Our plumbing and heating customers want a pipe bender they can take to site, where there's often no power. I'd like us to make a hand-pumped hydraulic one, 2,000 a year. It has to cold-bend steel water pipe and conduit of 13, 16, 19, 22, 28 and 34 mm outside diameter to 90 degrees. The bend radius shouldn't exceed 3.5 times the pipe's diameter, or the pipe stands too far off the wall. Give it at least 5 tonnes of push, because somebody will put thick-walled pipe or solid bar in it.

One fitter works it alone. With everything for all six sizes it should weigh under 25 kg, be no more than 450 mm across for the van shelf, and roll about on a site floor. At full push I don't want more than 550 N on the handle, and a 90 degree bend in the 34 mm pipe should take no more than two and a half minutes of pumping. When he lets the pressure off, the ram should go home by itself. It must survive someone who keeps pumping after the ram has run out. Reckon on 20 bends a day for five years, so 25,000 bends, on wet and dusty sites, and it mustn't leak oil when it lies on its side in the van.

It should cost us no more than €300 to make, complete. We're an ordinary maker of workshop and hydraulic tools: we saw, turn, mill, grind, press, laser-cut, bend, weld and paint, and we have regular suppliers for forgings, castings, mouldings, springs, heat treatment, plating and standard hydraulic parts.

---

**What the push and the angle ask for**

Five tonnes is 49 kN. I rate the ram at 59 kN, about 6 tonnes, and set the relief valve near 50 MPa. On a 40 mm bore that is 62.8 kN, the worst push on the frame. While the pipe is straight, each of its two supports takes half, 31 kN. In a jam at 90 degrees it is 62.8 / (2 × cos 45°) = 44 kN. I estimate that the 34 mm pipe itself needs only 13 to 20 kN, still to be tested.

The bend radii are 40, 45, 50, 65, 80 and 100 mm, which is 2.6 to 3.1 times the pipe. The largest sets the stroke. Its supports stand 172 mm out from the ram's axis. For each leg to lie at 45 degrees against its support and touch the 100 mm arc, the die must travel 142 mm. A stroke of 150 mm leaves about 5 degrees of overbend for springback.

**Bore and plunger against one man's arm**

A 32 mm bore would make a slimmer unit, but 49 kN on it is already 61 MPa and ordinary polyurethane U-cups stop at 50. A 50 mm bore runs at a comfortable 25 MPa but needs 0.29 L of oil for the stroke instead of 0.19 L. With the same reserve the tank and pump body grow from 83 to about 100 mm, which works against the 25 kg. I take 40 mm: 59,000 / 1,257 = 47 MPa at rated thrust.

The plunger is 10 mm with a 21 mm stroke, so the ram moves 21 / 16 = 1.3 mm a stroke and the big bend takes 109 strokes. An 8 mm plunger needs 169 strokes, too slow at one a second. The plunger's force is 59,000 / 16 = 3,690 N. The handle turns on a pin 34 mm behind the plunger and the grip's middle is 315 mm from that pin, so the hand gives 3,690 × 34 / 315 = 400 N before friction. A 12 mm plunger asks 476 N even at 49 kN, and friction of nearly a fifth takes that over 550. A two-stage pump would be quicker, but a second plunger and a changeover valve don't suit the €300.

A swinging link carries the handle's pivot, so the plunger can run straight while the handle turns.

**Holding the supports at both ends**

A single plate with standing pins would be the cheapest frame. At 49 kN, though, each pin carries 24.5 kN at 39 mm above the plate. That is 955 Nm, about 620 MPa in a 25 mm pin. A jam at 90 degrees makes it 880 MPa, and the plate is twisted as well. So the supports stand between two 8 mm plates of S690.

The upper plate is hinged, so the pipe is laid in from above. With the ram home, the narrowest case is 16 mm pipe, with a 16.5 mm gap. Each wing has six holes, one for each pipe size, and the outermost makes the plates 378 mm wide.

The upper plate takes 33 kN and the lower 30 kN. With the supports in the outermost holes, the upper plate's weakest section runs through the innermost hole: 16,500 N × 116 mm × 54 mm / 470,000 mm⁴ = about 220 MPa. The lower plate is held by two hardened 10 mm dowels, 15,000 / 78.5 = 191 MPa in shear, and four M8 screws only clamp it. The supports are 42CrMo4 spools on 16 mm pins. In a 90 degree jam, 908 Nm on the 26 mm waist gives about 530 MPa, against a yield of about 650.

The plates' steel is set by their worst spots. At the lower plate's inside corner, bending gives 15,000 × 132 × 48 / 590,000 = 161 MPa and the pull in the 80 mm neck 47 MPa. The 4 mm radius raises the two about 2.6 times, to 540 MPa. At the outermost hole a 90 degree jam puts 23,300 N on the upper plate, where the thinner side is 6.8 mm: 23,300 / (2 × 6.8 × 8) = 214 MPa, and up to three times that at the hole's edge, 640 MPa. S355 would yield at both. S690 yields at 690 MPa and adds no weight.

Each arm pulls 16,500 N on two 34 mm fillets of 4 mm throat, 61 MPa. The plate's own bending there is 16,500 × 137 × 48 / 590,000 = 184 MPa, and even three times that at the weld's edge is 550. The arms are welded on with low-hydrogen wire and little heat, so that the S690 keeps its strength.

**Tank round the cylinder, spring inside the ram**

A tank beside the cylinder needs its own ends and pipework. A tube round the cylinder uses the pump body as one end and a plain ring as the other, and holds 0.29 L. One lock cap on the cylinder's front thread clamps head block, ring and tank against the pump body.

The return spring can't go round the ram, where there is only 2.5 mm to the bore. It lies inside the ram, which is hollow, with its end coils screwed on threaded plugs. Fifty coils of 3.2 mm wire pull 155 N with the ram home and 425 N at full stroke.

At full stroke the piston meets a 42CrMo4 guide ring. The relief load on its face is 62,800 / 220 = 285 MPa.

**Four valves in one bar**

The pump body is turned from S355 bar. A casting would need nearly every bore machined anyway, and any pore would leak at 50 MPa. All passages are straight drillings that open into another bore or are closed by a screwed part. The suction ball stands upright and closes by its weight; the delivery ball lies sideways and needs a spring. A small ball against a stiff spring gives relief. The release screw holds a ball on its seat and opens it in one turn.

**Dies changed by hand**

Each die pushes onto a 25 mm nose and is gripped by an O-ring. There are 12,000 a year with a curved groove that is slow to mill, so they are investment cast, and only the hub and its vent hole are machined. The handle's socket is cast too.

**Making the rest, and what we buy**

Plates, arms, link, lugs and castor bar are laser-cut, which needs no press tools at 2,000 a year. Holes narrower than the plate's thickness are drilled, and so are the lower plate's screw, dowel and castor holes. Caps, rings, pins and screws are turned from bar. Ram, plunger and pins are ground, all but the hinge pin after hardening, so they carry grinding stock. The cylinder is tube with a honed bore. The grip is moulded.

We buy seals, balls, plugs, dowels, screws, clips, strainer and four M10 castors.

**Order of assembly**

1. Weld the lugs and the castor bar to the pump body, then fit delivery, relief and release valves.
2. Fit the cylinder's seals, strainer and spring anchor, then spring and pull rod.
3. Slide the ram over the slack spring, stretch the spring with a long screw through the nose, and plug the nose.
4. Screw the cylinder home over the ram. Add tank, end ring, head block, guide ring and lock cap.
5. Fit suction ball, pump sleeve, seal, gland nut, plunger, link and socket.
6. Add dowels, lower plate, castors, supports and upper plate.
7. Fill, fit vent cap, handle and grip, then bleed and set the relief.

**Check against the brief**

- Six sizes to 90 degrees: the stroke suffices, 142 of 150 mm. Whether 5 degrees covers springback is to be tested.
- Bend radius: met, 3.1 times the diameter at most.
- Five tonnes: met by the sums. The ram gives 59 kN, and with the supports in the outermost holes the plates' worst spot sees 640 × 49 / 62.8 = 500 of 690 MPa at five tonnes. At the relief valve's 62.8 kN it sees 640 MPa, and as the factor of three is an estimate, that load isn't shown to be safe. Pipe needs about a third of the load, but solid bar is to be expected and the margin is thin, so a jam in those holes is still to be tried. Before that the stress at the hole's edge has to be worked out properly, and the plate widened there if it comes too near yield.
- Handle force: 400 N worked, perhaps 470 N with friction; to be tested.
- Bending time: 109 strokes, under two minutes at one a second; to be tested.
- Mass: to be weighed. The parts' volumes give about 23.3 kg with six dies and the oil, which leaves 1.7 kg. The bought castors may take up to 0.8 kg of that, as their forks are drawn thin.
- Width: met by the bender itself, 378 mm. The five spare dies are carried loose, though the brief wants everything for six sizes to roll along. Either the bender gets a rack for them within the 450 mm, or we ask the buyer whether loose dies will do.
- Rolling: to be tested. Three 32 mm castors would suit a smooth floor, but rubble may stop them and they resist little tipping. So the bender stands on four of 75 mm, 200 mm apart at the front and 240 mm at the rear, where a bar welded to a flat under the pump body carries them. However they swivel, they stay within the plates' 378 mm. A long pipe's free end must still be propped. Rubble and a long pipe are to be tried.
- Ram home by itself: missed. Seal drag may reach 150 N against the spring's 155 N, so a stiff one may need a push over the last millimetres. The spring must pull clearly more with the ram home. Its wire already sees 8 × 425 × 22.8 / (π × 3.2³) = about 750 MPa at full stroke, and the ram's 27 mm bore leaves little room for a thicker one. So wire, coils, life and the room for them have to be worked out anew.
- Pumping on at full stroke: to be tested. The guide ring has margin, 285 against 650 MPa, but the relief's 50 MPa is also the seals' limit, so it must not be set higher.
- 25,000 bends: to be tested. I estimate 50,000 full strokes for the 155 N return spring; the stronger one has yet to show its 25,000. The plunger makes up to 109 strokes a bend, so its seal is a wearing part. How many bends it lasts is open, and the buyer has yet to say whether it may be changed within the five years.
- Wet sites, and no leak on its side: paint, blackening and a vent cap that seals when tight; to be tested. The plunger is bare ground steel and has to be kept oiled. That can't be relied on at a wet site, so a plated or stainless plunger must be chosen before release.
- Dusty sites: not shown. Neither ram nor plunger has a wiper in the model, and the ram draws outside air into the honed bore as it goes home. Both need a wiper, and room for it, and the bore needs a filtered breather, or the ram's wiper would hold it back by suction.
- €300: not costed. Bought parts, castings and our own hours must be priced before release. Laser-cut plates, the single-stage pump, the shared tank ends and the bar-turned body serve it.

The model that follows still has the 155 N spring, a bare steel plunger and no wipers, which hold up its release.

design.py (build123d, millimetres) builds the pieces and their assembly, and ends with product, the parts list, where each made piece names the folder of its shop programs. Its other words: bodies: what moves as one, the first standing still; joins: how the copies of a body hold; joints: a tree, each at 0 in the pose drawn; stops: copies that meet at the end of a range; loops: pins that close a linkage; springs: their two ends; order: each copy with the way it comes from, and how far; show: about six seconds of the product at work; beside: lies by the product; yearly: how many are made in a year; spec: the ratings, loads, sizes and flows of such a product; turn: leaves its place by turning. Part 1 of 2:

FILE: design.py
"""Hand-pumped hydraulic pipe bender: 6 t, 150 mm stroke, pipe of 13 to 34 mm."""
from dataclasses import dataclass
from math import acos, asin, atan2, cos, degrees, dist, hypot, pi, radians, sin, sqrt, tan

from build123d import *

# Stations along x count from the head block's rear face, heights from the ram's axis.

# Ratings
THRUST, STROKE, BORE = 59000, 150, 40
BAR = round(10 * THRUST / (pi / 4 * BORE**2))
FINE = 1.5  # pitch of all fine threads
RELIEF_W = 2 * FINE  # thread relief
RING_CORD, RING_DEPTH, RING_W = 2.5, 2, 3.4  # static O-rings and their grooves
COPPER_T = 1.5  # DIN 7603 sealing rings

# Wing plates
PLATE_T, BAR_T = 8, 10
LOWER_TOP, UPPER_TOP = -39, 43
NOTCH_W, NOTCH_DEPTH = 40, 1  # in the lower plate, to clear the end ring
WING = [(-102, 112), (-172, 189), (-198, 189)]  # shoulder, tip, front corner
WING_REAR, CORNER_R = WING[0][0], 4
STATIONS = [(-123, 56), (-125, 90), (-148, 95), (-158, 119), (-167, 145), (-177, 172)]  # one for each pipe size
STATION_D, SET_AT = 16.6, 2
SCALE_APEX, SCALE_BASE, SCALE_HALF, TICKS, TICK_L, TICK_W, TICK_DEPTH = -145, -194, 52, 6, 7, 0.5, 0.3

# Head block, arms and hinge
BLOCK_T, BLOCK_W, BLOCK_TOP, BLOCK_STEP, NECK_W = 34, 80, 57, 26, 59
HINGE_X, HINGE_Z, HINGE_D, HINGE_L = -BLOCK_T / 2, 43, 14, 86
EYE_R, ARM_TIP, ARM_TIP_H = 16, -136, 4
ARM_Y = BLOCK_W / 2 - BAR_T / 2
BLOCK_CHAMFER, SCREW_PITCH, SCREW_Y = 1, 16, 30
PLATE_SCREWS = [(HINGE_X + side * SCREW_PITCH / 2, y) for side in (-1, 1) for y in (-SCREW_Y, SCREW_Y)]
DOWEL_D, DOWEL_L, DOWEL_Y = 10, 18, 13  # two dowels take the lower plate's 30 kN, the screws only clamp
DOWELS = [(HINGE_X, y) for y in (-DOWEL_Y, DOWEL_Y)]
SET_SCREW_L, HINGE_SET_Y = 10, 20

# Supports
SUPPORT_D, WAIST_D, WAIST_HALF, WAIST_R = 35, 25, 22, 17
SUPPORT_H = UPPER_TOP - PLATE_T - LOWER_TOP
SUPPORT_PIN_D, PIN_PROUD = 16, 4
SNAP_Z, SNAP_WIRE, SNAP_D, SNAP_W = 10, 1.6, 16, 1.8  # wire ring between pin and support

# Ram's nose and dies
NOSE_D, NOSE_L = 25, 21
# (pipe, bend radius, reach from the ram's shoulder to the groove), one die for each station
DIES = {"Die 13": (13, 40, 28), "Die 16": (16, 45, 27), "Die": (19, 50, 36), "Die 22": (22, 65, 36), "Die 28": (28, 80, 40), "Die 34": (34, 100, 50)}
DIE_ARC, DIE_LIP, DIE_BACK, DIE_T, HUB_D, HUB_PROUD = 110, 5, 7, 38, 36, 4
HUB_RING_X, HUB_RING_ROOT = -5, 29.2  # an O-ring in the hub grips the nose
DIE_TURN_X, DIE_LAY = -133, NOSE_L + 2
SPARE_DIES = {"Die 13": (320, 138), "Die 16": (160, 138), "Die 22": (60, 138), "Die 28": (320, 62), "Die 34": (60, 62)}

# Tank, end ring and lock cap
TANK_D, TANK_L, END_RING_L = 83, 164, 10
TANK_WALL, TANK_SEAT, SPIGOT_L, BODY_SPIGOT, SPIGOT_RING = 3.5, 77, 16, 24, 6.5
SEAM = END_RING_L + TANK_L
FILLER_X, FILLER_Z, FILLER_D, FILLER_H, FILLER_SPIGOT, FILLER_M = 64, 40, 22, 12, 18, 12
VENT_D, VENT_H, VENT_L, VENT_WASHER = 30, 6, 17, 1.6
CAP_D, CAP_L = 70, 20
CAP_LIP, CAP_SPIGOT, CAP_ENTERS = 9, 60, 10
CAP_FRONT = -BLOCK_T - CAP_L

# Cylinder, ram and return spring
TUBE_D, CYLINDER_D, CYLINDER_L = 53, 52, 218
FRONT_M, FRONT_THREAD, FRONT_L, LAND_L = 50, 21, 45, 70  # the thread is smaller than the land of the end ring's O-ring
FLATS_AF, FLATS_L = 46, 16  # for a spanner, ahead of the piston seal's travel
TAIL_D, TAIL_L, TAIL_THREAD = 49, 10, 29  # the tail seals radially in the pump body
TAIL_RING_X, BACKUP_T = -2.4, 1.4  # its O-ring and back-up ring, from the seam
LEAD_IN, LEAD_IN_L = 1.5, 2.5  # on the diameter and along the axis, wherever a seal passes
FLOOR_X = 2  # of the cylinder, from the seam: the ram's home stop
FLOOR = SEAM + FLOOR_X
CYLINDER_FRONT = FLOOR - CYLINDER_L
RAM_D, RAM_BORE, RAM_L, PISTON_L = 35, 27, 232, 48
RAM_SHOULDER = FLOOR - RAM_L
RAM_WEB = (2, 7)  # the wall that the draw screw passes
CUP_D, CUP_W, CUP_GROOVE, CUP_LAND = 32, 6, 7, 6  # piston seal
GUIDE_FLANGE_D, GUIDE_FLANGE = 48, 2.5
GUIDE_L = FLOOR - PISTON_L - STROKE - CAP_FRONT - CAP_LIP
SPRING_D, SPRING_WIRE, SPRING_COILS = 26, 3.2, 50  # pulls 155 N with the ram home, 425 N at full stroke
ANCHOR_D, ANCHOR_PITCH, ANCHOR_TURNS, ANCHOR_L, ANCHOR_HOLE = 22, 3.5, 3, 12, 6.6  # the spring's end coils screw on anchor and pull rod
DRAW_L = 80  # the draw screw reaches the pull rod while the spring is still slack
SPRING_GAP = ANCHOR_L - ANCHOR_TURNS * ANCHOR_PITCH
SPRING_FRONT = RAM_SHOULDER + RAM_WEB[1] + SPRING_GAP
SPRING_L = FLOOR - SPRING_GAP - SPRING_FRONT

# Pump body; its stations count from the seam
BODY_L, PUMP_X, PAD_Z, PAD_D, PUMP_FLOOR = 58, 30, 38, 38, 19
VALVE_X, PORT_Z, RISER_D = 24.5, -32, 4  # suction riser, which also drains both other valves
SUCTION_BALL, SUCTION_HOLE, POCKET_D, SUCTION_POCKET = 7, 4.5, 8, 5.6
DELIVERY_X, DELIVERY_Z, DELIVERY_FACE, DELIVERY_SEAT, DELIVERY_BALL, DELIVERY_HOLE = 36, 9, 37, 7, 7, 4.5
RELIEF_Z, RELIEF_FACE, RELIEF_SEAT, RELIEF_BALL, RELIEF_HOLE, RELIEF_BORE = -13, 35, -4, 3, 2, 10
RELEASE_MOUTH, RELEASE_SEAT, RELEASE_BALL, RELEASE_HOLE, RELEASE_BORE = -29, 7, 5, 3, 10
FEED_Y = 14  # of the passages from the cylinder's floor
PLUG_M, PLUG_L, PLUG_HEAD, PLUG_HEAD_T = 12, 12, 17, 3  # DIN 908 M12x1.5
PLUG_DRILL = PLUG_M - FINE
RELIEF_SPRING, ADJUSTER_L, GUIDE_D, GUIDE_T = (9.5, 1.8, 14), 6, 9.5, 8.5  # outside, wire, fitted
DELIVERY_SPRING = (7, 0.6)  # guided, like its ball, by the pocket
KNOB_D, KNOB_T, KNOB_Y, KNOB_DISH = 32, 10, -58, 24
STEM_NECK, STEM_WAIST, STEM_SHOULDER, STEM_THREAD, STEM_RING, LIMIT_Y = 5.6, 4.5, -30, 13, -7, -34

# Pump and linkage
PLUNGER_D, PLUNGER_PIN, PLUNGER_HEAD = 10, 90, 7
PUMP_STROKE, LIFT = 21, 20
HEX_AF, SLEEVE_M, SLEEVE_BASE, SLEEVE_H, GLAND_M, GLAND_SPIGOT, GLAND_H = 32, 27, 3, 19, 24, 15, 24
SLEEVE_Z = PAD_Z + 0.5
SLEEVE_NOSE = PUMP_FLOOR + COPPER_T - SLEEVE_Z  # seats on a copper ring and limits the suction ball's lift
SLEEVE_RING = (24, 20.2)
ROD_CUP_D, ROD_CUP_W = 16, 5  # plunger seal
PIN_D, CLIP_D, CLIP_T = 6, 5, 0.7
LUG_REACH, LUG_L, LUG_H, LUG_Z = 18, 32, 22, -5
LINK_L, LINK_W = 120, 18
HEEL_L = 6  # the link's heel meets the roof of the socket's slot and ends the up stroke
SLOT_W = BAR_T + 1
FORK_W = SLOT_W + 2 * BAR_T
CLIP_Y = FORK_W / 2 + 0.5
FULCRUM = (34, 3)  # the link's pin in the socket, from the plunger's pin
SOCKET_Z, SOCKET_MOUTH, SOCKET_REAR, SOCKET_FLOOR, SOCKET_BORE, SOCKET_CORE = 28.5, -43, 26, 7, 22.5, 21
EAR_R, CHEEK_FRONT, SLOT_ROOF = 9, -20, 13
HANDLE_D, HANDLE_WALL, HANDLE_L = 22, 2.5, 338
RIBS, RIB_PITCH, RIB_D, VALLEY_D, FLANGE_D, FLANGE_T, GRIP_END = 8, 12, 28, 25.5, 32, 5, 3
GRIP_L = RIBS * RIB_PITCH + 2 * FLANGE_T

# Fits: the play comes off the shaft, a press fit is tight in the hole
HINGE_FIT, PIN_FIT, SUPPORT_PIN_FIT, PLUNGER_FIT = HINGE_D - 0.04, PIN_D - 0.04, SUPPORT_PIN_D - 0.05, PLUNGER_D - 0.03
ROD_FIT, PISTON_FIT, BALL_SOCKET, GRIP_BORE = RAM_D - 0.06, BORE - 0.06, RELEASE_BALL + 0.2, HANDLE_D - 0.8
NOSE_FIT, TAIL_FIT, BLOCK_BORE, DOWEL_SEAT = NOSE_D - 0.2, TAIL_D - 0.06, FRONT_M + 0.2, DOWEL_D - 0.03
DOWEL_SLIP = DOWEL_D + 0.1  # the bought dowels are tight in the block and slip into the plate
CYLINDER_SEAT, CAP_POCKET, CAP_POCKET_L, GLAND_DEPTH = CYLINDER_D + 0.2, CAP_SPIGOT + 0.5, CAP_ENTERS + 0.5, GLAND_SPIGOT - 0.5
SPIGOT_D, SPIGOT_ROOT, INNER_RING_X = TANK_SEAT - 0.1, TANK_SEAT - 2 * RING_DEPTH, END_RING_L + 4
NOSE_PLUG = PLUG_HEAD_T + COPPER_T - NOSE_L  # seat of the plug in the ram's nose

# Castors with M10 stems
CASTOR_H, WHEEL_D, WHEEL_W, TRAIL, RACE_D, STEM_L, AXLE_D = 100, 75, 25, 28, 48, 20, 8
CASTOR_M, CASTOR_HOLE, NUT_T = 10, 10.5, 8.4
FRONT_CASTORS = [(-185, -100), (-185, 100)]  # each is held by a nut on the lower plate
REAR_CASTOR_X, REAR_CASTOR_Y, CASTOR_BAR_W = 46, 120, 40  # on a bar under the pump body, level with the lower plate
PLATE_UNDER = LOWER_TOP - PLATE_T
AXIS_Z = CASTOR_H - PLATE_UNDER

PX, NX, PY, NY, PZ, NZ = (1, 0, 0), (-1, 0, 0), (0, 1, 0), (0, -1, 0), (0, 0, 1), (0, 0, -1)
POINT = 1 / tan(radians(59))  # a drill's point, per mm of radius
R = TANK_D / 2


@dataclass
class Bore:
    """A drilled hole. Depths count from `at`; tap is (size, pitch, depth)."""
    at: tuple
    along: tuple
    d: float
    depth: float
    tap: tuple = None
    flat: bool = False
    ream: bool = False


PLATE_HOLES = [Bore((x, y, 0), PZ, 8.5, PLATE_T + 2) for x, y in PLATE_SCREWS]
PLATE_HOLES += [Bore((x, y, 0), PZ, CASTOR_HOLE, PLATE_T + 2) for x, y in FRONT_CASTORS]
PLATE_HOLES += [Bore((x, y, 0), PZ, DOWEL_SLIP, PLATE_T + 2, ream=True) for x, y in DOWELS]
BLOCK_SCREW_HOLES = [Bore((x, y, LOWER_TOP), PZ, 6.8, 17, (8, 1.25, 14.5)) for x, y in PLATE_SCREWS]
BLOCK_CROSS_HOLES = [
    *[Bore((x, y, LOWER_TOP), PZ, DOWEL_SEAT, DOWEL_L - PLATE_T + 0.5, ream=True) for x, y in DOWELS],
    Bore((HINGE_X, -NECK_W / 2, HINGE_Z), PY, HINGE_D, NECK_W + 2, ream=True),
    Bore((0, HINGE_SET_Y, HINGE_Z), NX, 5, 15, (6, 1, 13)),
    Bore((HINGE_X, -BLOCK_W / 2, 0), PY, 5, 19, (6, 1, 17))]
CAP_HOLES = [Bore((7, CAP_D / 2 * cos(radians(a)), CAP_D / 2 * sin(radians(a))), (0, -cos(radians(a)), -sin(radians(a))), 6, 4)
             for a in range(70, 360, 90)]  # for a hook spanner
END_RING_HOLES = [Bore((END_RING_L / 2, side * R, 0), (0, -side, 0), 4, 4) for side in (-1, 1)]
TANK_HOLES = [Bore((FILLER_X - END_RING_L, 0, R), NZ, FILLER_SPIGOT, 6, flat=True),
              Bore((FILLER_X - END_RING_L, 0, R), NZ, FILLER_D + 1, R - FILLER_Z, flat=True)]
VENT_HOLES = [Bore((FILLER_M / 2, 0, -VENT_WASHER), NX, 2, FILLER_M / 2)]  # breathes once the cap is loosened
PLUNGER_HOLES = [Bore((0, -PLUNGER_D / 2, PLUNGER_PIN), PY, PIN_D + 0.1, PLUNGER_D + 1)]
SOCKET_HOLES = [Bore((x, -FORK_W / 2, z), PY, PIN_D, FORK_W + 2, ream=True) for x, z in ((0, 0), FULCRUM)]
SOCKET_HOLES += [Bore((SOCKET_MOUTH, 0, SOCKET_Z), PX, SOCKET_BORE, SOCKET_FLOOR - SOCKET_MOUTH)]
LINK_HOLES = [Bore((0, y, BAR_T), NZ, PIN_D, BAR_T + 2, ream=True) for y in (0, LINK_L)]
LUG_HOLES = [Bore((LUG_REACH, 0, BAR_T), NZ, PIN_D + 0.2, BAR_T + 2)]
DIE_HOLES = [Bore((0, 0, 0), NX, NOSE_D, NOSE_L + 0.5, flat=True)]
BODY_PORTS = {
    "pump": [
        Bore((PUMP_X, 0, R), NZ, PAD_D, R - PAD_Z, flat=True),
        Bore((PUMP_X, 0, PAD_Z), NZ, SLEEVE_M - FINE, PAD_Z - PUMP_FLOOR, (SLEEVE_M, FINE, 16), flat=True)],
    "delivery and relief valves": [
        Bore((DELIVERY_X, R, DELIVERY_Z), NY, PLUG_HEAD + 1, R - DELIVERY_FACE, flat=True),
        Bore((VALVE_X, R, RELIEF_Z), NY, PLUG_HEAD + 1, R - RELIEF_FACE, flat=True),
        Bore((DELIVERY_X, DELIVERY_FACE, DELIVERY_Z), NY, PLUG_DRILL, 15.5, (PLUG_M, FINE, 13)),
        Bore((VALVE_X, RELIEF_FACE, RELIEF_Z), NY, PLUG_DRILL, 24, (PLUG_M, FINE, 21))],
    "release valve": [
        Bore((VALVE_X, -R, 0), PY, PLUG_M + 0.5, R + RELEASE_MOUTH, flat=True),
        Bore((VALVE_X, RELEASE_MOUTH, 0), PY, PLUG_DRILL, 17, (PLUG_M, FINE, 14.5))]}
VALVE_POCKETS = [  # suction, delivery, release, relief
    Bore((VALVE_X, 0, PUMP_FLOOR), NZ, POCKET_D, SUCTION_POCKET),
    Bore((DELIVERY_X, DELIVERY_FACE, DELIVERY_Z), NY, POCKET_D, DELIVERY_FACE - DELIVERY_SEAT),
    Bore((VALVE_X, RELEASE_MOUTH, 0), PY, RELEASE_BORE, RELEASE_SEAT - RELEASE_MOUTH),
    Bore((VALVE_X, RELIEF_FACE, RELIEF_Z), NY, RELIEF_BORE, RELIEF_FACE - RELIEF_SEAT)]
VALVE_SEATS = [  # reamed in line with their pockets; the land that a blow on the ball coins on each edge is left out
    Bore((VALVE_X, 0, PUMP_FLOOR - SUCTION_POCKET), NZ, SUCTION_HOLE, PUMP_FLOOR - SUCTION_POCKET, ream=True),
    Bore((DELIVERY_X, DELIVERY_SEAT, DELIVERY_Z), NY, DELIVERY_HOLE, DELIVERY_SEAT + 1, ream=True),
    Bore((VALVE_X, RELEASE_SEAT, 0), PY, RELEASE_HOLE, FEED_Y - RELEASE_SEAT, ream=True),
    Bore((VALVE_X, RELIEF_SEAT, RELIEF_Z), NY, RELIEF_HOLE, FEED_Y + RELIEF_SEAT, ream=True)]
BODY_PASSAGES = [
    Bore((-BODY_SPIGOT, 0, PORT_Z), PX, 5, BODY_SPIGOT + VALVE_X + 1, (6, 1, 8)),  # tank to riser
    Bore((VALVE_X, 0, PUMP_FLOOR - SUCTION_POCKET), NZ, RISER_D, PUMP_FLOOR - SUCTION_POCKET - PORT_Z),  # riser to suction ball
    Bore((DELIVERY_X, 0, PUMP_FLOOR), NZ, 3.5, PUMP_FLOOR - DELIVERY_Z),  # pump to delivery ball
    Bore((FLOOR_X, FEED_Y, DELIVERY_Z), PX, 4, DELIVERY_X - FLOOR_X),  # delivery ball to cylinder
    Bore((FLOOR_X, FEED_Y, 0), PX, 4, VALVE_X),  # cylinder to release seat
    Bore((FLOOR_X, -FEED_Y, RELIEF_Z), PX, 4, VALVE_X),  # cylinder to relief seat
    Bore((FLOOR_X, 0, 0), PX, 5, 13, (6, 1, 11)),  # spring anchor
    Bore((BODY_L, LIMIT_Y, 0), NX, 5.5, 14),  # limit screw
    Bore((BODY_L - 14, LIMIT_Y, 0), NX, 4.2, 19, (5, 0.8, 17))]


def half_section(corners, plane=Plane.XZ):
    """Half section of a turned piece: corners are (diameter, station) or (diameter, station, chamfer). Plane.YX lays it along X."""
    with BuildSketch(plane) as section:
        Polygon(*[(d / 2, at) for d, at, *_ in corners], align=None)
        for d, at, *size in corners:
            if size:
                chamfer(section.vertices().sort_by_distance((d / 2, at, 0))[0], size[0])
    return section.sketch


def toward(at, way):
    return Location(Plane(origin=at, z_dir=way))


def drilled(bores):
    """What drills and taps take away."""
    cuts = []
    for b in bores:
        size, _, deep = b.tap or (b.d, 0, 0)
        thread = [(size, deep), (b.d, deep)] if b.tap else []
        corners = [(0, 0), (size, 0), *thread, (b.d, b.depth), (0, b.depth + (0 if b.flat else POINT * b.d / 2))]
        cuts.append(toward(b.at, b.along) * Solid.revolve(half_section(corners).face(), 360, Axis.Z))
    return cuts


def seated(ball, hole, pocket):
    """How far a seated ball's centre stands back from the end of its pocket's full diameter."""
    return sqrt(ball**2 - hole**2) / 2 - POINT * (pocket - hole) / 2


def linkage(lift):
    """Lean of the handle and of the link with the plunger so far off its floor."""
    pin, lug, arm = (PUMP_X, PUMP_FLOOR + lift + PLUNGER_PIN), (BODY_L + LUG_REACH, LUG_Z), hypot(*FULCRUM)
    span = dist(pin, lug)
    way = atan2(lug[1] - pin[1], lug[0] - pin[0]) + acos((arm**2 + span**2 - LINK_L**2) / (2 * arm * span))
    fulcrum = (pin[0] + arm * cos(way), pin[1] + arm * sin(way))
    return degrees(atan2(FULCRUM[1], FULCRUM[0]) - way), degrees(atan2(fulcrum[0] - lug[0], fulcrum[1] - lug[1]))


def mirrored(points):
    return [*points, *[(x, -y) for x, y in reversed(points)]]


def scale_lines():
    """The bend-angle scale: a triangle with ticks along two sides."""
    apex, lines = Vector(SCALE_APEX, 0), [(Vector(SCALE_BASE, -SCALE_HALF), Vector(SCALE_BASE, SCALE_HALF))]
    for side in (-1, 1):
        edge = Vector(SCALE_BASE, side * SCALE_HALF) - apex
        inward = edge.normalized().rotate(Axis.Z, side * 90)
        roots = [apex + edge * (k / (TICKS + 2)) for k in range(1, TICKS + 1)]
        lines += [(apex, apex + edge), *[(root, root + inward * TICK_L) for root in roots]]
    return lines


SUCTION_Z = PUMP_FLOOR - SUCTION_POCKET + seated(SUCTION_BALL, SUCTION_HOLE, POCKET_D)
DELIVERY_Y = DELIVERY_SEAT + seated(DELIVERY_BALL, DELIVERY_HOLE, POCKET_D)
RELIEF_Y = RELIEF_SEAT + seated(RELIEF_BALL, RELIEF_HOLE, RELIEF_BORE)
RELEASE_Y = RELEASE_SEAT - seated(RELEASE_BALL, RELEASE_HOLE, RELEASE_BORE)
DELIVERY_SPRING_Y = DELIVERY_Y + sqrt(DELIVERY_BALL**2 - (DELIVERY_SPRING[0] - 2 * DELIVERY_SPRING[1])**2) / 2
DELIVERY_SPRING_L = DELIVERY_FACE + COPPER_T - PLUG_L - DELIVERY_SPRING_Y
BALL_IN_CONE = 1 / (2 * sin(radians(59)))  # a ball's centre over a drilled point, per mm of ball
GUIDE_DIMPLE = 3.5
GUIDE_Y = RELIEF_Y + BALL_IN_CONE * RELIEF_BALL - POINT * GUIDE_DIMPLE / 2
STEM_TIP = RELEASE_Y + 0.4
STEM_SOCKET = STEM_TIP - RELEASE_Y + BALL_IN_CONE * RELEASE_BALL - POINT * BALL_SOCKET / 2
HANDLE_UP, LINK_LEAN = linkage(LIFT)
PUMP_LOW, PUMP_HIGH = [handle - link - HANDLE_UP + LINK_LEAN for handle, link in map(linkage, (0, PUMP_STROKE))]

VENT_TOP = FILLER_Z + FILLER_H + VENT_WASHER + VENT_H
LID_OPEN = 180 - degrees(asin((VENT_TOP - HINGE_Z + UPPER_TOP - HINGE_Z) / (HINGE_X - WING_REAR)))  # folded back on the vent cap


def make_lower_plate():
    with BuildPart() as plate:
        with BuildSketch() as blank:
            Polygon(*mirrored([(0, BLOCK_W / 2), (WING_REAR, BLOCK_W / 2), *WING]), align=None)
            fillet(blank.vertices(), CORNER_R)
            with Locations((-NOTCH_DEPTH, 0)):
                RectangleRounded(3 * CORNER_R, NOTCH_W, CORNER_R, align=(Align.MIN, Align.CENTER), mode=Mode.SUBTRACT)
        extrude(amount=PLATE_T)
        with Locations(*mirrored(STATIONS)):
            Hole(STATION_D / 2)
        add(drilled(PLATE_HOLES), mode=Mode.SUBTRACT)
    return plate.part


def make_upper_plate():
    with BuildPart() as plate:
        with BuildSketch() as blank:
            Polygon(*mirrored(WING), align=None)
            fillet(blank.vertices(), CORNER_R)
        extrude(amount=PLATE_T)
        with Locations(*mirrored(STATIONS)):
            Hole(STATION_D / 2)
        with BuildSketch(Plane.XY.offset(PLATE_T)):
            for a, b in scale_lines():
                with Locations((a + b) / 2):
                    SlotCenterToCenter((b - a).length, TICK_W, rotation=degrees(atan2(b.Y - a.Y, b.X - a.X)))
        extrude(amount=-TICK_DEPTH, mode=Mode.SUBTRACT)
    return plate.part

def make_arm():
    """Lies on the upper plate and against its rear edge; the origin is the hinge."""
    rear, tip, top = WING_REAR - HINGE_X, ARM_TIP - HINGE_X, UPPER_TOP - HINGE_Z
    with BuildPart() as arm:
        with BuildSketch():
            Polygon((0, EYE_R), (rear, EYE_R), (tip, top + ARM_TIP_H), (tip, top), (rear, top), (rear, top - PLATE_T), (0, top - PLATE_T), align=None)
            Circle(EYE_R)
        extrude(amount=BAR_T)
        Hole((HINGE_D + 0.4) / 2)
    return arm.part


def make_hinge_pin():
    with BuildPart() as pin:
        revolve(half_section([(0, 0), (HINGE_FIT, 0, 1), (HINGE_FIT, HINGE_L, 1), (0, HINGE_L)]))
    return pin.part


def make_head_block():
    with BuildPart() as block:
        with BuildSketch(Plane.YZ):
            with Locations((0, LOWER_TOP)):
                Rectangle(BLOCK_W, BLOCK_STEP - LOWER_TOP, align=(Align.CENTER, Align.MIN))
                Rectangle(NECK_W, BLOCK_TOP - LOWER_TOP, align=(Align.CENTER, Align.MIN))
        extrude(amount=-BLOCK_T)
        flanks = block.edges().filter_by(lambda e: abs(e.center().Y) > NECK_W / 2 + BAR_T and e.center().Z > LOWER_TOP)
        chamfer(flanks + block.faces().sort_by(Axis.Z)[-1].edges(), BLOCK_CHAMFER)
        with Locations(toward((-BLOCK_T, 0, 0), NX)):
            CounterBoreHole(BLOCK_BORE / 2, CAP_POCKET / 2, CAP_POCKET_L)
        add(drilled(BLOCK_SCREW_HOLES + BLOCK_CROSS_HOLES), mode=Mode.SUBTRACT)
    return block.part


def make_support():
    """A spool whose waist takes pipe up to 34 mm, level with the ram."""
    d, waist, snap = SUPPORT_PIN_D, -LOWER_TOP, SNAP_D + SNAP_WIRE
    with BuildPart() as support:
        section = half_section([
            (d, 0, 1.2), (SUPPORT_D, 0, 1), (SUPPORT_D, waist - WAIST_HALF), (WAIST_D, waist), (SUPPORT_D, waist + WAIST_HALF),
            (SUPPORT_D, SUPPORT_H, 1), (d, SUPPORT_H, 0.8),
            (d, SNAP_Z + SNAP_W / 2), (snap, SNAP_Z + SNAP_W / 2), (snap, SNAP_Z - SNAP_W / 2), (d, SNAP_Z - SNAP_W / 2)])
        revolve(section)
        fillet(support.edges().filter_by(GeomType.CIRCLE).filter_by_position(Axis.Z, waist - 1, waist + 1), WAIST_R)
    return support.part


def make_support_pin():
    d, low, high, root = SUPPORT_PIN_FIT, -PLATE_T - PIN_PROUD, SUPPORT_H + PLATE_T + PIN_PROUD, SUPPORT_PIN_D - 2 * SNAP_WIRE - 0.3
    with BuildPart() as pin:
        revolve(half_section([
            (0, low), (d, low, 1.5), (d, SNAP_Z - SNAP_W / 2), (root, SNAP_Z - SNAP_W / 2), (root, SNAP_Z + SNAP_W / 2), (d, SNAP_Z + SNAP_W / 2),
            (d, high, 1.5), (0, high)]))
    return pin.part


def die_points(pipe, radius, reach):
    """The centre of a die's arc, and lip and heel of its end face."""
    centre = Vector(radius - pipe / 2 - reach, 0)
    way = Vector(-1, 0).rotate(Axis.Z, -DIE_ARC / 2)
    return centre, centre + way * radius, centre + way * (radius - pipe / 2 - DIE_BACK)


def die_thickness(pipe):
    return max(DIE_T, pipe + 2 * DIE_LIP)


def die_vent(pipe):
    """Lets the air out of the hub as the nose goes in."""
    return Bore((2 - NOSE_L, 0, die_thickness(pipe) / 2), NZ, 3, die_thickness(pipe) / 2)


def make_die_casting(pipe, radius, reach):
    """The origin is the hub's face, which the ram's shoulder pushes."""
    centre, lip, heel = die_points(pipe, radius, reach)
    with BuildPart() as die:
        with BuildSketch():
            with BuildLine():
                Polyline(lip, heel, (-HUB_PROUD, HUB_D / 2 + 1), (-HUB_PROUD, -HUB_D / 2 - 1), (heel.X, -heel.Y), (lip.X, -lip.Y))
                ThreePointArc((lip.X, -lip.Y), centre - Vector(radius, 0), lip)
            make_face()
        extrude(amount=die_thickness(pipe) / 2, both=True)
        with BuildSketch(Plane.YZ):
            Circle(HUB_D / 2)
        extrude(amount=-HUB_PROUD)
        fillet(die.edges(Select.LAST).filter_by(GeomType.CIRCLE).sort_by(Axis.X)[0], 0.8)
        with Locations(centre):
            Torus(radius, pipe / 2 + 0.1, mode=Mode.SUBTRACT)
    return die.part


def make_die(name="Die"):
    """Rides on the ram's nose."""
    with BuildPart() as die:
        add(make_die_casting(*DIES[name]))
        add(drilled([*DIE_HOLES, die_vent(DIES[name][0])]), mode=Mode.SUBTRACT)
        with Locations(toward((HUB_RING_X, 0, 0), PX)):
            Cylinder(HUB_RING_ROOT / 2, RING_W, mode=Mode.SUBTRACT)
    return die.part


def make_lock_cap():
    """Screws on the cylinder (M50x1.5), clamps block, end ring and tank, and keeps the guide ring in."""
    end, room = CAP_L + CAP_ENTERS, FRONT_M + 0.5
    with BuildPart() as cap:
        revolve(half_section([
            (RAM_D + 1, 0), (CAP_D, 0, 1.5), (CAP_D, CAP_L), (CAP_SPIGOT, CAP_L), (CAP_SPIGOT, end, 1), (FRONT_M, end),
            (FRONT_M, CAP_LIP + RELIEF_W), (room, CAP_LIP + RELIEF_W), (room, CAP_LIP), (RAM_D + 1, CAP_LIP)], Plane.YX), Axis.X)
        add(drilled(CAP_HOLES), mode=Mode.SUBTRACT)
    return cap.part


def make_guide_ring():
    """Guides the ram and stops its piston at full stroke: 285 MPa at the relief setting, on tempered steel that yields at 650."""
    flange, d = GUIDE_FLANGE_D, BORE - 0.05
    with BuildPart() as ring:
        revolve(half_section([(RAM_D, 0), (flange, 0), (flange, GUIDE_FLANGE), (d, GUIDE_FLANGE), (d, GUIDE_L, 0.3), (RAM_D, GUIDE_L, 0.3)], Plane.YX), Axis.X)
    return ring.part


def make_cylinder():
    """M50x1.5 for the lock cap, spanner flats, the end ring's land, M52x1.5 into the pump body, and the sealing tail."""
    end = CYLINDER_L
    with BuildPart() as cylinder:
        revolve(half_section([
            (BORE, 0, 0.5), (FRONT_M, 0, 1), (FRONT_M, FRONT_L), (CYLINDER_D, FRONT_L + 3), (CYLINDER_D, LAND_L), (TUBE_D, LAND_L + 1),
            (TUBE_D, end - TAIL_THREAD - 4), (CYLINDER_D, end - TAIL_THREAD - 3), (CYLINDER_D, end - TAIL_L - 2), (TAIL_FIT, end - TAIL_L - 0.5),
            (TAIL_FIT, end - LEAD_IN_L), (TAIL_FIT - LEAD_IN, end), (BORE + LEAD_IN, end), (BORE, end - LEAD_IN_L)], Plane.YX), Axis.X)
        with Locations(*[(FRONT_L - FLATS_L / 2, 0, side * FLATS_AF) for side in (-1, 1)]):
            Box(FLATS_L, FLATS_AF, FLATS_AF, mode=Mode.SUBTRACT)
    return cylinder.part


def make_ram():
    """Hollow for the return spring; the origin is the shoulder that pushes the die."""
    rod, piston, nose, plug = ROD_FIT, PISTON_FIT, NOSE_FIT, NOSE_PLUG
    groove, heel = RAM_L - CUP_LAND, RAM_L - 2
    with BuildPart() as ram:
        revolve(half_section([
            (PLUG_HEAD + 0.5, -NOSE_L), (nose - LEAD_IN, -NOSE_L), (nose, LEAD_IN_L - NOSE_L), (nose, 0), (rod, 0, 0.5), (rod, RAM_L - PISTON_L), (piston, RAM_L - PISTON_L, 0.3),
            (piston, groove - CUP_GROOVE), (CUP_D, groove - CUP_GROOVE), (CUP_D, groove), (BORE - 1, groove), (BORE - 1, heel, 0.5),
            (RAM_BORE + 4, heel), (RAM_BORE + 4, RAM_L), (RAM_BORE, RAM_L), (RAM_BORE, RAM_WEB[1]), (6.6, RAM_WEB[1]), (6.6, RAM_WEB[0]),
            (PLUG_DRILL, RAM_WEB[0]), (PLUG_DRILL, plug + PLUG_L + 1), (PLUG_M, plug + PLUG_L + 1), (PLUG_M, plug), (PLUG_HEAD + 0.5, plug)], Plane.YX), Axis.X)
    return ram.part


def make_spring_plug(hole):
    """Threaded 22 x 3.5 for the return spring's end coils."""
    with BuildPart() as plug:
        revolve(half_section([(hole, 0), (ANCHOR_D, 0, 1.5), (ANCHOR_D, ANCHOR_L, 1.5), (hole, ANCHOR_L)]))
    return plug.part


def make_spring_anchor():
    """An M6 screw clamps it to the cylinder's floor."""
    return make_spring_plug(ANCHOR_HOLE)


def make_pull_rod():
    """A long M6 screw from the nose stretches the spring and draws it against the ram's web."""
    return make_spring_plug(6)


def ring_groove(d, root, at):
    return [(d, at - RING_W / 2), (root, at - RING_W / 2), (root, at + RING_W / 2), (d, at + RING_W / 2)]


def make_end_ring():
    end, bore = END_RING_L + SPIGOT_L, CYLINDER_SEAT
    with BuildPart() as ring:
        revolve(half_section([
            (bore, 0, 0.5), (TANK_D, 0, 0.8), (TANK_D, END_RING_L, 0.8), (SPIGOT_D, END_RING_L), *ring_groove(SPIGOT_D, SPIGOT_ROOT, END_RING_L + SPIGOT_RING),
            (SPIGOT_D, end, 1), (bore, end, 0.5), *ring_groove(bore, CYLINDER_D + 2 * RING_DEPTH, INNER_RING_X)[::-1]], Plane.YX), Axis.X)
        add(drilled(END_RING_HOLES), mode=Mode.SUBTRACT)
    return ring.part


def make_tank():
    bore, seat = TANK_D - 2 * TANK_WALL, BODY_SPIGOT + 1
    with BuildPart() as tank:
        revolve(half_section([
            (TANK_SEAT, 0, 0.8), (TANK_D, 0, 0.5), (TANK_D, TANK_L, 0.5), (TANK_SEAT, TANK_L, 0.8),
            (TANK_SEAT, TANK_L - seat), (bore, TANK_L - seat - 1), (bore, seat + 1), (TANK_SEAT, seat)], Plane.YX), Axis.X)
        add(drilled(TANK_HOLES), mode=Mode.SUBTRACT)
    return tank.part


def make_filler_neck():
    spigot = FILLER_SPIGOT - 0.2
    with BuildPart() as neck:
        revolve(half_section([(FILLER_M, -2), (spigot, -2), (spigot, 0), (FILLER_D, 0), (FILLER_D, FILLER_H, 0.5), (FILLER_M, FILLER_H)]))
    return neck.part


def make_vent_cap():
    neck = FILLER_M - 2.2
    with BuildPart() as cap:
        revolve(half_section([
            (0, -VENT_L), (neck, -VENT_L), (FILLER_M, 0.5 - VENT_L), (FILLER_M, -RELIEF_W), (neck, -RELIEF_W), (neck, 0), (VENT_D, 0, 0.8), (VENT_D, VENT_H, 1.2), (0, VENT_H)]))
        add(drilled([Bore((0, 0, -VENT_L), PZ, 3, VENT_L), *VENT_HOLES]), mode=Mode.SUBTRACT)
    return cap.part


def make_pump_body():
    """Closes tank and cylinder (M52x1.5) and houses the pump and the four valves."""
    room, land, root = CYLINDER_D + 0.5, FLOOR_X - TAIL_L, TAIL_D + 2 * RING_DEPTH
    wet, dry = TAIL_RING_X + RING_W / 2, TAIL_RING_X - RING_W / 2 - BACKUP_T
    with BuildPart() as body:
        revolve(half_section([
            (CYLINDER_D, -BODY_SPIGOT), (SPIGOT_D, -BODY_SPIGOT, 1), *ring_groove(SPIGOT_D, SPIGOT_ROOT, -SPIGOT_RING), (SPIGOT_D, 0), (TANK_D, 0, 0.8),
            (TANK_D, BODY_L, 1.5), (0, BODY_L), (0, FLOOR_X), (TAIL_D, FLOOR_X), (TAIL_D, wet), (root, wet), (root, dry), (TAIL_D, dry), (TAIL_D, land),
            (room, land), (room, land - RELIEF_W), (CYLINDER_D, land - RELIEF_W)], Plane.YX), Axis.X)
        with Locations((REAR_CASTOR_X - CASTOR_BAR_W / 2 - 1, 0, LOWER_TOP)):  # flat for the castor bar
            Box(BODY_L, 2 * R, R, align=(Align.MIN, Align.CENTER, Align.MAX), mode=Mode.SUBTRACT)
        for bores in (*BODY_PORTS.values(), VALVE_POCKETS, BODY_PASSAGES, VALVE_SEATS):
            add(drilled(bores), mode=Mode.SUBTRACT)
    return body.part


def make_lug():
    with BuildPart() as lug:
        with BuildSketch() as blank:
            Rectangle(LUG_L, LUG_H, align=(Align.MIN, Align.CENTER))
            fillet(blank.vertices().group_by(Axis.X)[-1], CORNER_R)
        extrude(amount=BAR_T)
        add(drilled(LUG_HOLES), mode=Mode.SUBTRACT)
    return lug.part


def make_castor_bar():
    """Carries the rear castors; the origin is the middle of its underside."""
    with BuildPart() as bar:
        with BuildSketch():
            RectangleRounded(CASTOR_BAR_W, 2 * REAR_CASTOR_Y + CASTOR_BAR_W, CORNER_R)
        extrude(amount=PLATE_T)
        with Locations((0, -REAR_CASTOR_Y), (0, REAR_CASTOR_Y)):
            Hole(CASTOR_HOLE / 2)
    return bar.part


def make_link():
    roof = SLOT_ROOF - FULCRUM[1]
    with BuildPart() as link:
        with BuildSketch():
            with Locations((0, LINK_L / 2)):
                SlotCenterToCenter(LINK_L, LINK_W, rotation=90)
            with Locations(Pos(0, LINK_L) * Rot(0, 0, LINK_LEAN - HANDLE_UP - PUMP_HIGH)):
                Polygon((0, 0), (roof, 0), (HEEL_L, roof), (2, roof), (-3, roof - 2), align=None)
        extrude(amount=BAR_T)
        add(drilled(LINK_HOLES), mode=Mode.SUBTRACT)
    return link.part


def make_link_pin():
    d, groove, end = PIN_FIT, CLIP_Y, CLIP_Y + 2.5
    half = [(d, groove), (CLIP_D, groove), (CLIP_D, groove + CLIP_T + 0.1), (d, groove + CLIP_T + 0.1), (d, end, 0.5), (0, end)]
    with BuildPart() as pin:
        revolve(half_section([*[(a, -at, *rest) for a, at, *rest in reversed(half)], *half]))
    return pin.part


def hex_chamfer(at, way):
    """Corners of the 30 degree chamfer on a hexagon's end."""
    return [(HEX_AF - 1, at), (HEX_AF + 6, at + way * 3.5 * tan(radians(30)))][::way]


def make_pump_sleeve():
    """M27x1.5 into the body, M24x1.5 for the gland nut; the plunger sweeps its whole bore."""
    top, cup = SLEEVE_H + GLAND_SPIGOT, ROD_CUP_W + 0.5
    with BuildPart() as sleeve:
        revolve(half_section([
            (PLUNGER_D, SLEEVE_NOSE), (SLEEVE_M - 2.5, SLEEVE_NOSE), (SLEEVE_M - 2.5, SLEEVE_NOSE + 3), (SLEEVE_M, SLEEVE_NOSE + 4),
            (SLEEVE_M, -RELIEF_W), (SLEEVE_M - 2.2, -RELIEF_W), (SLEEVE_M - 2.2, 0), (HEX_AF - 1, 0), *hex_chamfer(SLEEVE_BASE, 1), *hex_chamfer(SLEEVE_H, -1),
            (GLAND_M - 2.2, SLEEVE_H), (GLAND_M - 2.2, SLEEVE_H + RELIEF_W), (GLAND_M, SLEEVE_H + RELIEF_W), (GLAND_M, top, 1),
            (ROD_CUP_D + 1, top), (ROD_CUP_D, top - 1.5), (ROD_CUP_D, top - cup), (PLUNGER_D, top - cup)]))
        with BuildSketch():
            RegularPolygon(HEX_AF / 2, 6, major_radius=False)
        extrude(amount=top, both=True, mode=Mode.INTERSECT)
    return sleeve.part

def make_gland_nut():
    """Seats on the sleeve's top and shuts the seal's pocket."""
    deep, room = GLAND_DEPTH, GLAND_M + 0.5
    with BuildPart() as nut:
        revolve(half_section([
            (GLAND_M, 0), *hex_chamfer(0, 1), *hex_chamfer(GLAND_H - 0.5, -1), (PLUNGER_D + 0.2, GLAND_H - 0.5, 0.5), (PLUNGER_D + 0.2, deep),
            (room, deep), (room, deep - RELIEF_W), (GLAND_M, deep - RELIEF_W)]))
        with BuildSketch():
            RegularPolygon(HEX_AF / 2, 6, major_radius=False)
        extrude(amount=GLAND_H, mode=Mode.INTERSECT)
    return nut.part


def make_plunger():
    d, top = PLUNGER_FIT, PLUNGER_PIN + PLUNGER_HEAD
    with BuildPart() as plunger:
        revolve(half_section([(0, 0), (d - LEAD_IN, 0), (d, LEAD_IN_L), (d, top, 1), (0, top)]))
        add(drilled(PLUNGER_HOLES), mode=Mode.SUBTRACT)
    return plunger.part


def socket_cores():
    """The slot between the cheeks and the rough bore."""
    with BuildPart() as slot:
        with BuildSketch(Plane.YZ.offset(CHEEK_FRONT - 1)):
            with Locations((0, SLOT_ROOF)):
                RectangleRounded(SLOT_W, 100, 0.8, align=(Align.CENTER, Align.MAX))
        extrude(amount=150)
    with BuildPart(toward((SOCKET_FLOOR, 0, SOCKET_Z), NX)) as bore:
        Cylinder(SOCKET_CORE / 2, 100, align=(Align.CENTER, Align.CENTER, Align.MIN))
        fillet(bore.edges().sort_by(Axis.X)[-1], 2)
    return [slot.part, bore.part]


def make_socket_casting():
    """The origin is the plunger's pin; the handle points to -x."""
    x, z = FULCRUM
    dip = (x / 2 - 2, 0)
    with BuildPart() as socket:
        with BuildSketch(Plane.XZ) as cheek:
            Polygon((CHEEK_FRONT, SOCKET_Z), (CHEEK_FRONT, SLOT_ROOF), (-EAR_R + 1, -4), (0, -EAR_R + 2), dip, (x, z - EAR_R + 1),
                    (x + EAR_R - 0.5, z + 3), (x + HEEL_L, SLOT_ROOF + 2), (SOCKET_REAR, SOCKET_Z), align=None)
            with Locations((0, 0), FULCRUM):
                Circle(EAR_R)
            fillet(cheek.vertices().sort_by_distance((*dip, 0))[0], 12)
        extrude(amount=FORK_W / 2, both=True)
        with BuildSketch(Plane.YZ.offset(SOCKET_MOUTH)):
            with Locations((0, SOCKET_Z)):
                Circle(FORK_W / 2)
        extrude(amount=SOCKET_REAR - SOCKET_MOUTH)
        add(socket_cores(), mode=Mode.SUBTRACT)
    return socket.part


def make_socket():
    with BuildPart() as socket:
        add(make_socket_casting())
        add(drilled(SOCKET_HOLES), mode=Mode.SUBTRACT)
    return socket.part

def make_handle():
    with BuildPart() as handle:
        with BuildSketch():
            Circle(HANDLE_D / 2)
            Circle(HANDLE_D / 2 - HANDLE_WALL, mode=Mode.SUBTRACT)
        extrude(amount=HANDLE_L)
    return handle.part


def make_grip():
    """Open at z = 0; it is stretched over the handle."""
    valley, bore, last = VALLEY_D / 2, GRIP_BORE / 2, GRIP_L - FLANGE_T
    with BuildPart() as grip:
        with BuildSketch(Plane.XZ) as section:
            with BuildLine():
                for k in range(RIBS):
                    z = FLANGE_T + k * RIB_PITCH
                    ThreePointArc((valley, z), (RIB_D / 2, z + RIB_PITCH / 2), (valley, z + RIB_PITCH))
                Polyline((valley, last), (FLANGE_D / 2, last), (FLANGE_D / 2, GRIP_L), (0, GRIP_L), (0, GRIP_L - GRIP_END), (bore, GRIP_L - GRIP_END),
                         (bore, 0), (FLANGE_D / 2, 0), (FLANGE_D / 2, FLANGE_T), (valley, FLANGE_T))
            make_face()
            fillet(section.vertices().group_by(Axis.X)[-1], 2)
        revolve()
    return grip.part


def make_release_screw():
    """Knurled knob and stem in one, along Y: a socket that keeps the loose ball centred, O-ring land, M12x1.5, and a neck for the limit screw."""
    land, root, face = RELEASE_BORE - 0.1, RELEASE_BORE - 2.4, KNOB_Y + KNOB_T
    with BuildPart() as screw:
        revolve(half_section([
            (0, KNOB_Y + 1.5), (KNOB_DISH, KNOB_Y + 1.5), (KNOB_DISH, KNOB_Y), (KNOB_D, KNOB_Y, 1.5), (KNOB_D, face, 1), (PLUG_M, face),
            (PLUG_M, LIMIT_Y - 4), (STEM_NECK, LIMIT_Y - 4), (STEM_NECK, STEM_SHOULDER), (PLUG_M, STEM_SHOULDER), (PLUG_M, STEM_SHOULDER + STEM_THREAD),
            (land, STEM_SHOULDER + STEM_THREAD + 0.5), (land, STEM_RING - 1), (root, STEM_RING - 1), (root, STEM_RING + 1), (land, STEM_RING + 1),
            (land, STEM_RING + 4, 0.5), (STEM_WAIST, STEM_RING + 4), (STEM_WAIST, RISER_D / 2), (RELEASE_BALL + 2, RISER_D / 2),
            (RELEASE_BALL + 2, STEM_TIP, 0.5), (0, STEM_TIP)], Plane.XY), Axis.Y)
        add(drilled([Bore((0, STEM_TIP, 0), NY, BALL_SOCKET, STEM_SOCKET)]), mode=Mode.SUBTRACT)
    return screw.part


def make_ball_guide():
    """Centres the relief spring on its ball."""
    stem = RELIEF_SPRING[0] - 2 * RELIEF_SPRING[1] - 0.4
    with BuildPart() as guide:
        revolve(half_section([
            (0, POINT * GUIDE_DIMPLE / 2), (GUIDE_DIMPLE, 0), (stem, 0), (stem, GUIDE_T - 2), (GUIDE_D, GUIDE_T - 2), (GUIDE_D, GUIDE_T),
            (stem, GUIDE_T), (stem, GUIDE_T + 4, 0.5), (0, GUIDE_T + 4)]))
    return guide.part


def make_sleeve(outside, inside, length, arc=360):
    """Springs, washers and sealing rings."""
    with BuildPart() as sleeve:
        revolve(half_section([(inside, 0), (outside, 0), (outside, length), (inside, length)]), revolution_arc=arc)
    return sleeve.part


def make_spring(outside, wire, length):
    return make_sleeve(outside, outside - 2 * wire, length)


def make_o_ring(bore, cord):
    with BuildPart() as ring:
        Torus((bore + cord) / 2, cord / 2)
    return ring.part


def make_cup(inside, outside, width):
    """U-cup seal, its lips toward +z."""
    lip = (outside - inside) / 8
    with BuildPart() as cup:
        revolve(half_section([
            (inside, 0), (outside, 0), (outside + lip, width), (outside - 2 * lip, width), ((inside + outside) / 2, width / 2),
            (inside + 2 * lip, width), (inside - lip, width)]))
    return cup.part


def make_snap_ring():
    with BuildPart() as ring:
        with BuildSketch(Plane.XZ):
            with Locations((SNAP_D / 2, 0)):
                Circle(SNAP_WIRE / 2)
        revolve(revolution_arc=320)
    return ring.part


def make_ball(d):
    with BuildPart() as ball:
        Sphere(d / 2)
    return ball.part


def make_screw(d, length, head_d, head_h, key):
    """Socket screws, screw plugs and, with no head, set screws."""
    head = [(d, 0), (head_d, 0), (head_d, head_h, head_h / 10)] if head_h else [(d, 0)]
    with BuildPart() as screw:
        revolve(half_section([(0, -length), (d, -length, 0.6), *head, (0, head_h)]))
        with BuildSketch(Plane.XY.offset(head_h)):
            RegularPolygon(key / 2, 6, major_radius=False)
        extrude(amount=-0.7 * key, mode=Mode.SUBTRACT)
    return screw.part


def make_dowel():
    with BuildPart() as dowel:
        revolve(half_section([(0, 0), (DOWEL_D, 0, 1), (DOWEL_D, DOWEL_L, 1), (0, DOWEL_L)]))
    return dowel.part


def make_nut():
    with BuildPart() as nut:
        with BuildSketch():
            RegularPolygon(16 / 2, 6, major_radius=False)
            Circle(CASTOR_M / 2, mode=Mode.SUBTRACT)
        extrude(amount=NUT_T)
    return nut.part


def make_clip():
    with BuildPart() as clip:
        with BuildSketch():
            Circle(11 / 2)
            Circle(CLIP_D / 2, mode=Mode.SUBTRACT)
            Rectangle(11, CLIP_D - 0.8, align=(Align.MIN, Align.CENTER), mode=Mode.SUBTRACT)
        extrude(amount=CLIP_T)
    return clip.part


def make_strainer():
    """A cage with an M6 nipple; its mesh is left out"""
    with BuildPart() as strainer:
        revolve(half_section([(4, -6), (6, -6), (6, 0), (9, 0), (9, 22), (0, 22), (0, 21), (7, 21), (7, 2), (4, 2)]))
        with Locations((0, 0, 12)):
            Box(10, 4, 15, mode=Mode.SUBTRACT)
    return strainer.part


def make_castor_fork():
    """Stem, swivel race, fork, axle and side brake pedal; the wheel trails toward -y."""
    axle, outer = WHEEL_D / 2 - CASTOR_H, WHEEL_W / 2 + 2.5
    with BuildPart() as fork:
        revolve(half_section([
            (0, STEM_L), (CASTOR_M, STEM_L, 0.6), (CASTOR_M, 0), (RACE_D - 6, 0, 1), (RACE_D - 6, -3), (RACE_D - 10, -3), (RACE_D - 10, -4.5),
            (RACE_D, -4.5, 2), (RACE_D, -10, 1), (0, -10)]))
        with BuildSketch(Plane.YZ.offset(outer), Plane.YZ.offset(1.5 - outer)):
            Polygon((-11, -9), (-TRAIL - 5, axle), (-TRAIL + 4, axle - 3), (11, -9), align=None)
            with Locations((-TRAIL, axle)):
                Circle(5)
        extrude(amount=-1.5)
        with Locations(toward((0, -TRAIL, axle), PX)):
            Cylinder(AXLE_D / 2, 2 * outer + 4)
        with BuildSketch(Plane.XZ.offset(TRAIL)) as pedal:
            with BuildLine():
                FilletPolyline((1 - outer, axle + 12), (-outer - 21, axle + 4), (-outer - 8, axle - 12), radius=5)
                offset(amount=1.5, side=Side.LEFT)
            make_face()
        extrude(amount=7, both=True)
    return fork.part


def make_castor_wheel():
    with BuildPart() as wheel:
        revolve(half_section([(AXLE_D + 0.2, -WHEEL_W / 2), (WHEEL_D, -WHEEL_W / 2, 2), (WHEEL_D, WHEEL_W / 2, 2), (AXLE_D + 0.2, WHEEL_W / 2)], Plane.YX), Axis.X)
    return wheel.part


UNIT = Pos(0, 0, AXIS_Z)
BODY = UNIT * Pos(SEAM, 0, 0)
ALONG, UPRIGHT = Rot(0, 90, 0), Rot(90, 0, 0)  # a piece's z along x; a flat piece on edge
PLUNGER = BODY * Pos(PUMP_X, 0, PUMP_FLOOR + LIFT)
LEVER = PLUNGER * Pos(0, 0, PLUNGER_PIN) * Rot(0, HANDLE_UP, 0)
HANDLE = LEVER * toward((SOCKET_FLOOR, 0, SOCKET_Z), NX)
LUG_PIN = BODY * Pos(BODY_L + LUG_REACH, 0, LUG_Z)
PINS = [place * UPRIGHT for place in (LEVER, LEVER * Pos(FULCRUM[0], 0, FULCRUM[1]), LUG_PIN)]
SLEEVE = BODY * Pos(PUMP_X, 0, SLEEVE_Z)
FILLER = UNIT * Pos(FILLER_X, 0, FILLER_Z)
SUPPORTS = [UNIT * Pos(STATIONS[SET_AT][0], side * STATIONS[SET_AT][1], LOWER_TOP) for side in (-1, 1)]
CASTORS = [*[BODY * Pos(REAR_CASTOR_X, y, PLATE_UNDER) for y in (-REAR_CASTOR_Y, REAR_CASTOR_Y)], *[UNIT * Pos(x, y, PLATE_UNDER) * Rot(0, 0, 180) for x, y in FRONT_CASTORS]]
WHEELS = [place * Pos(0, -TRAIL, WHEEL_D / 2 - CASTOR_H) for place in CASTORS]
PLUG_SEATS = [BODY * toward((DELIVERY_X, DELIVERY_FACE, DELIVERY_Z), PY), BODY * toward((VALVE_X, RELIEF_FACE, RELIEF_Z), PY),
              UNIT * toward((RAM_SHOULDER + NOSE_PLUG, 0, 0), NX)]
RELIEF = BODY * toward((VALVE_X, GUIDE_Y, RELIEF_Z), PY)
DELIVERY = BODY * toward((DELIVERY_X, DELIVERY_SPRING_Y, DELIVERY_Z), PY)
DIE_DROP = -LOWER_TOP - DIE_T / 2
DIE_PLACES = {"Die": UNIT * Pos(2 * DIE_TURN_X - RAM_SHOULDER + DIE_LAY, 0, -DIE_DROP) * Rot(0, 180, 0),
              **{name: Pos(x, y, die_thickness(DIES[name][0]) / 2) * Rot(0, 0, -90) for name, (x, y) in SPARE_DIES.items()}}

if __name__ == "__main__":
    arm, lug, support, support_pin, link_pin = make_arm(), make_lug(), make_support(), make_support_pin(), make_link_pin()
    plate_screw, set_screw = make_screw(8, 20, 13, 8, 6), make_screw(6, SET_SCREW_L, 0, 0, 3)
    plug, plug_ring = make_screw(PLUG_M, PLUG_L, PLUG_HEAD, PLUG_HEAD_T, 6), make_sleeve(16, PLUG_M + 0.2, COPPER_T)
    tank_ring, snap_ring, clip, nut = make_o_ring(SPIGOT_ROOT, RING_CORD), make_snap_ring(), make_clip(), make_nut()
    fork, wheel, dowel, die_ring = make_castor_fork(), make_castor_wheel(), make_dowel(), make_o_ring(24, RING_CORD)
    assembly = Compound(children=[
        BODY * make_pump_body(),  # Pump body-1
        *[BODY * Pos(BODY_L, y, LUG_Z) * UPRIGHT * lug for y in (-SLOT_W / 2, FORK_W / 2)],  # Lug
        BODY * Pos(REAR_CASTOR_X, 0, PLATE_UNDER) * make_castor_bar(),  # Castor bar-1
        UNIT * Pos(CYLINDER_FRONT, 0, 0) * make_cylinder(),  # Cylinder-1
        BODY * Pos(TAIL_RING_X, 0, 0) * ALONG * make_o_ring(TAIL_D, RING_CORD),  # Cylinder O-ring-1
        BODY * toward((TAIL_RING_X - RING_W / 2, 0, 0), NX) * make_sleeve(TAIL_D + 2 * RING_DEPTH, TAIL_D, BACKUP_T, 358),  # Back-up ring-1
        UNIT * Pos(END_RING_L, 0, 0) * make_tank(),  # Tank-1
        *[UNIT * Pos(x, 0, 0) * ALONG * tank_ring for x in (SEAM - SPIGOT_RING, END_RING_L + SPIGOT_RING)],  # Tank O-ring
        UNIT * make_end_ring(),  # End ring-1
        UNIT * Pos(INNER_RING_X, 0, 0) * ALONG * make_o_ring(CYLINDER_D, RING_CORD),  # End ring O-ring-1
        FILLER * make_filler_neck(),  # Filler neck-1
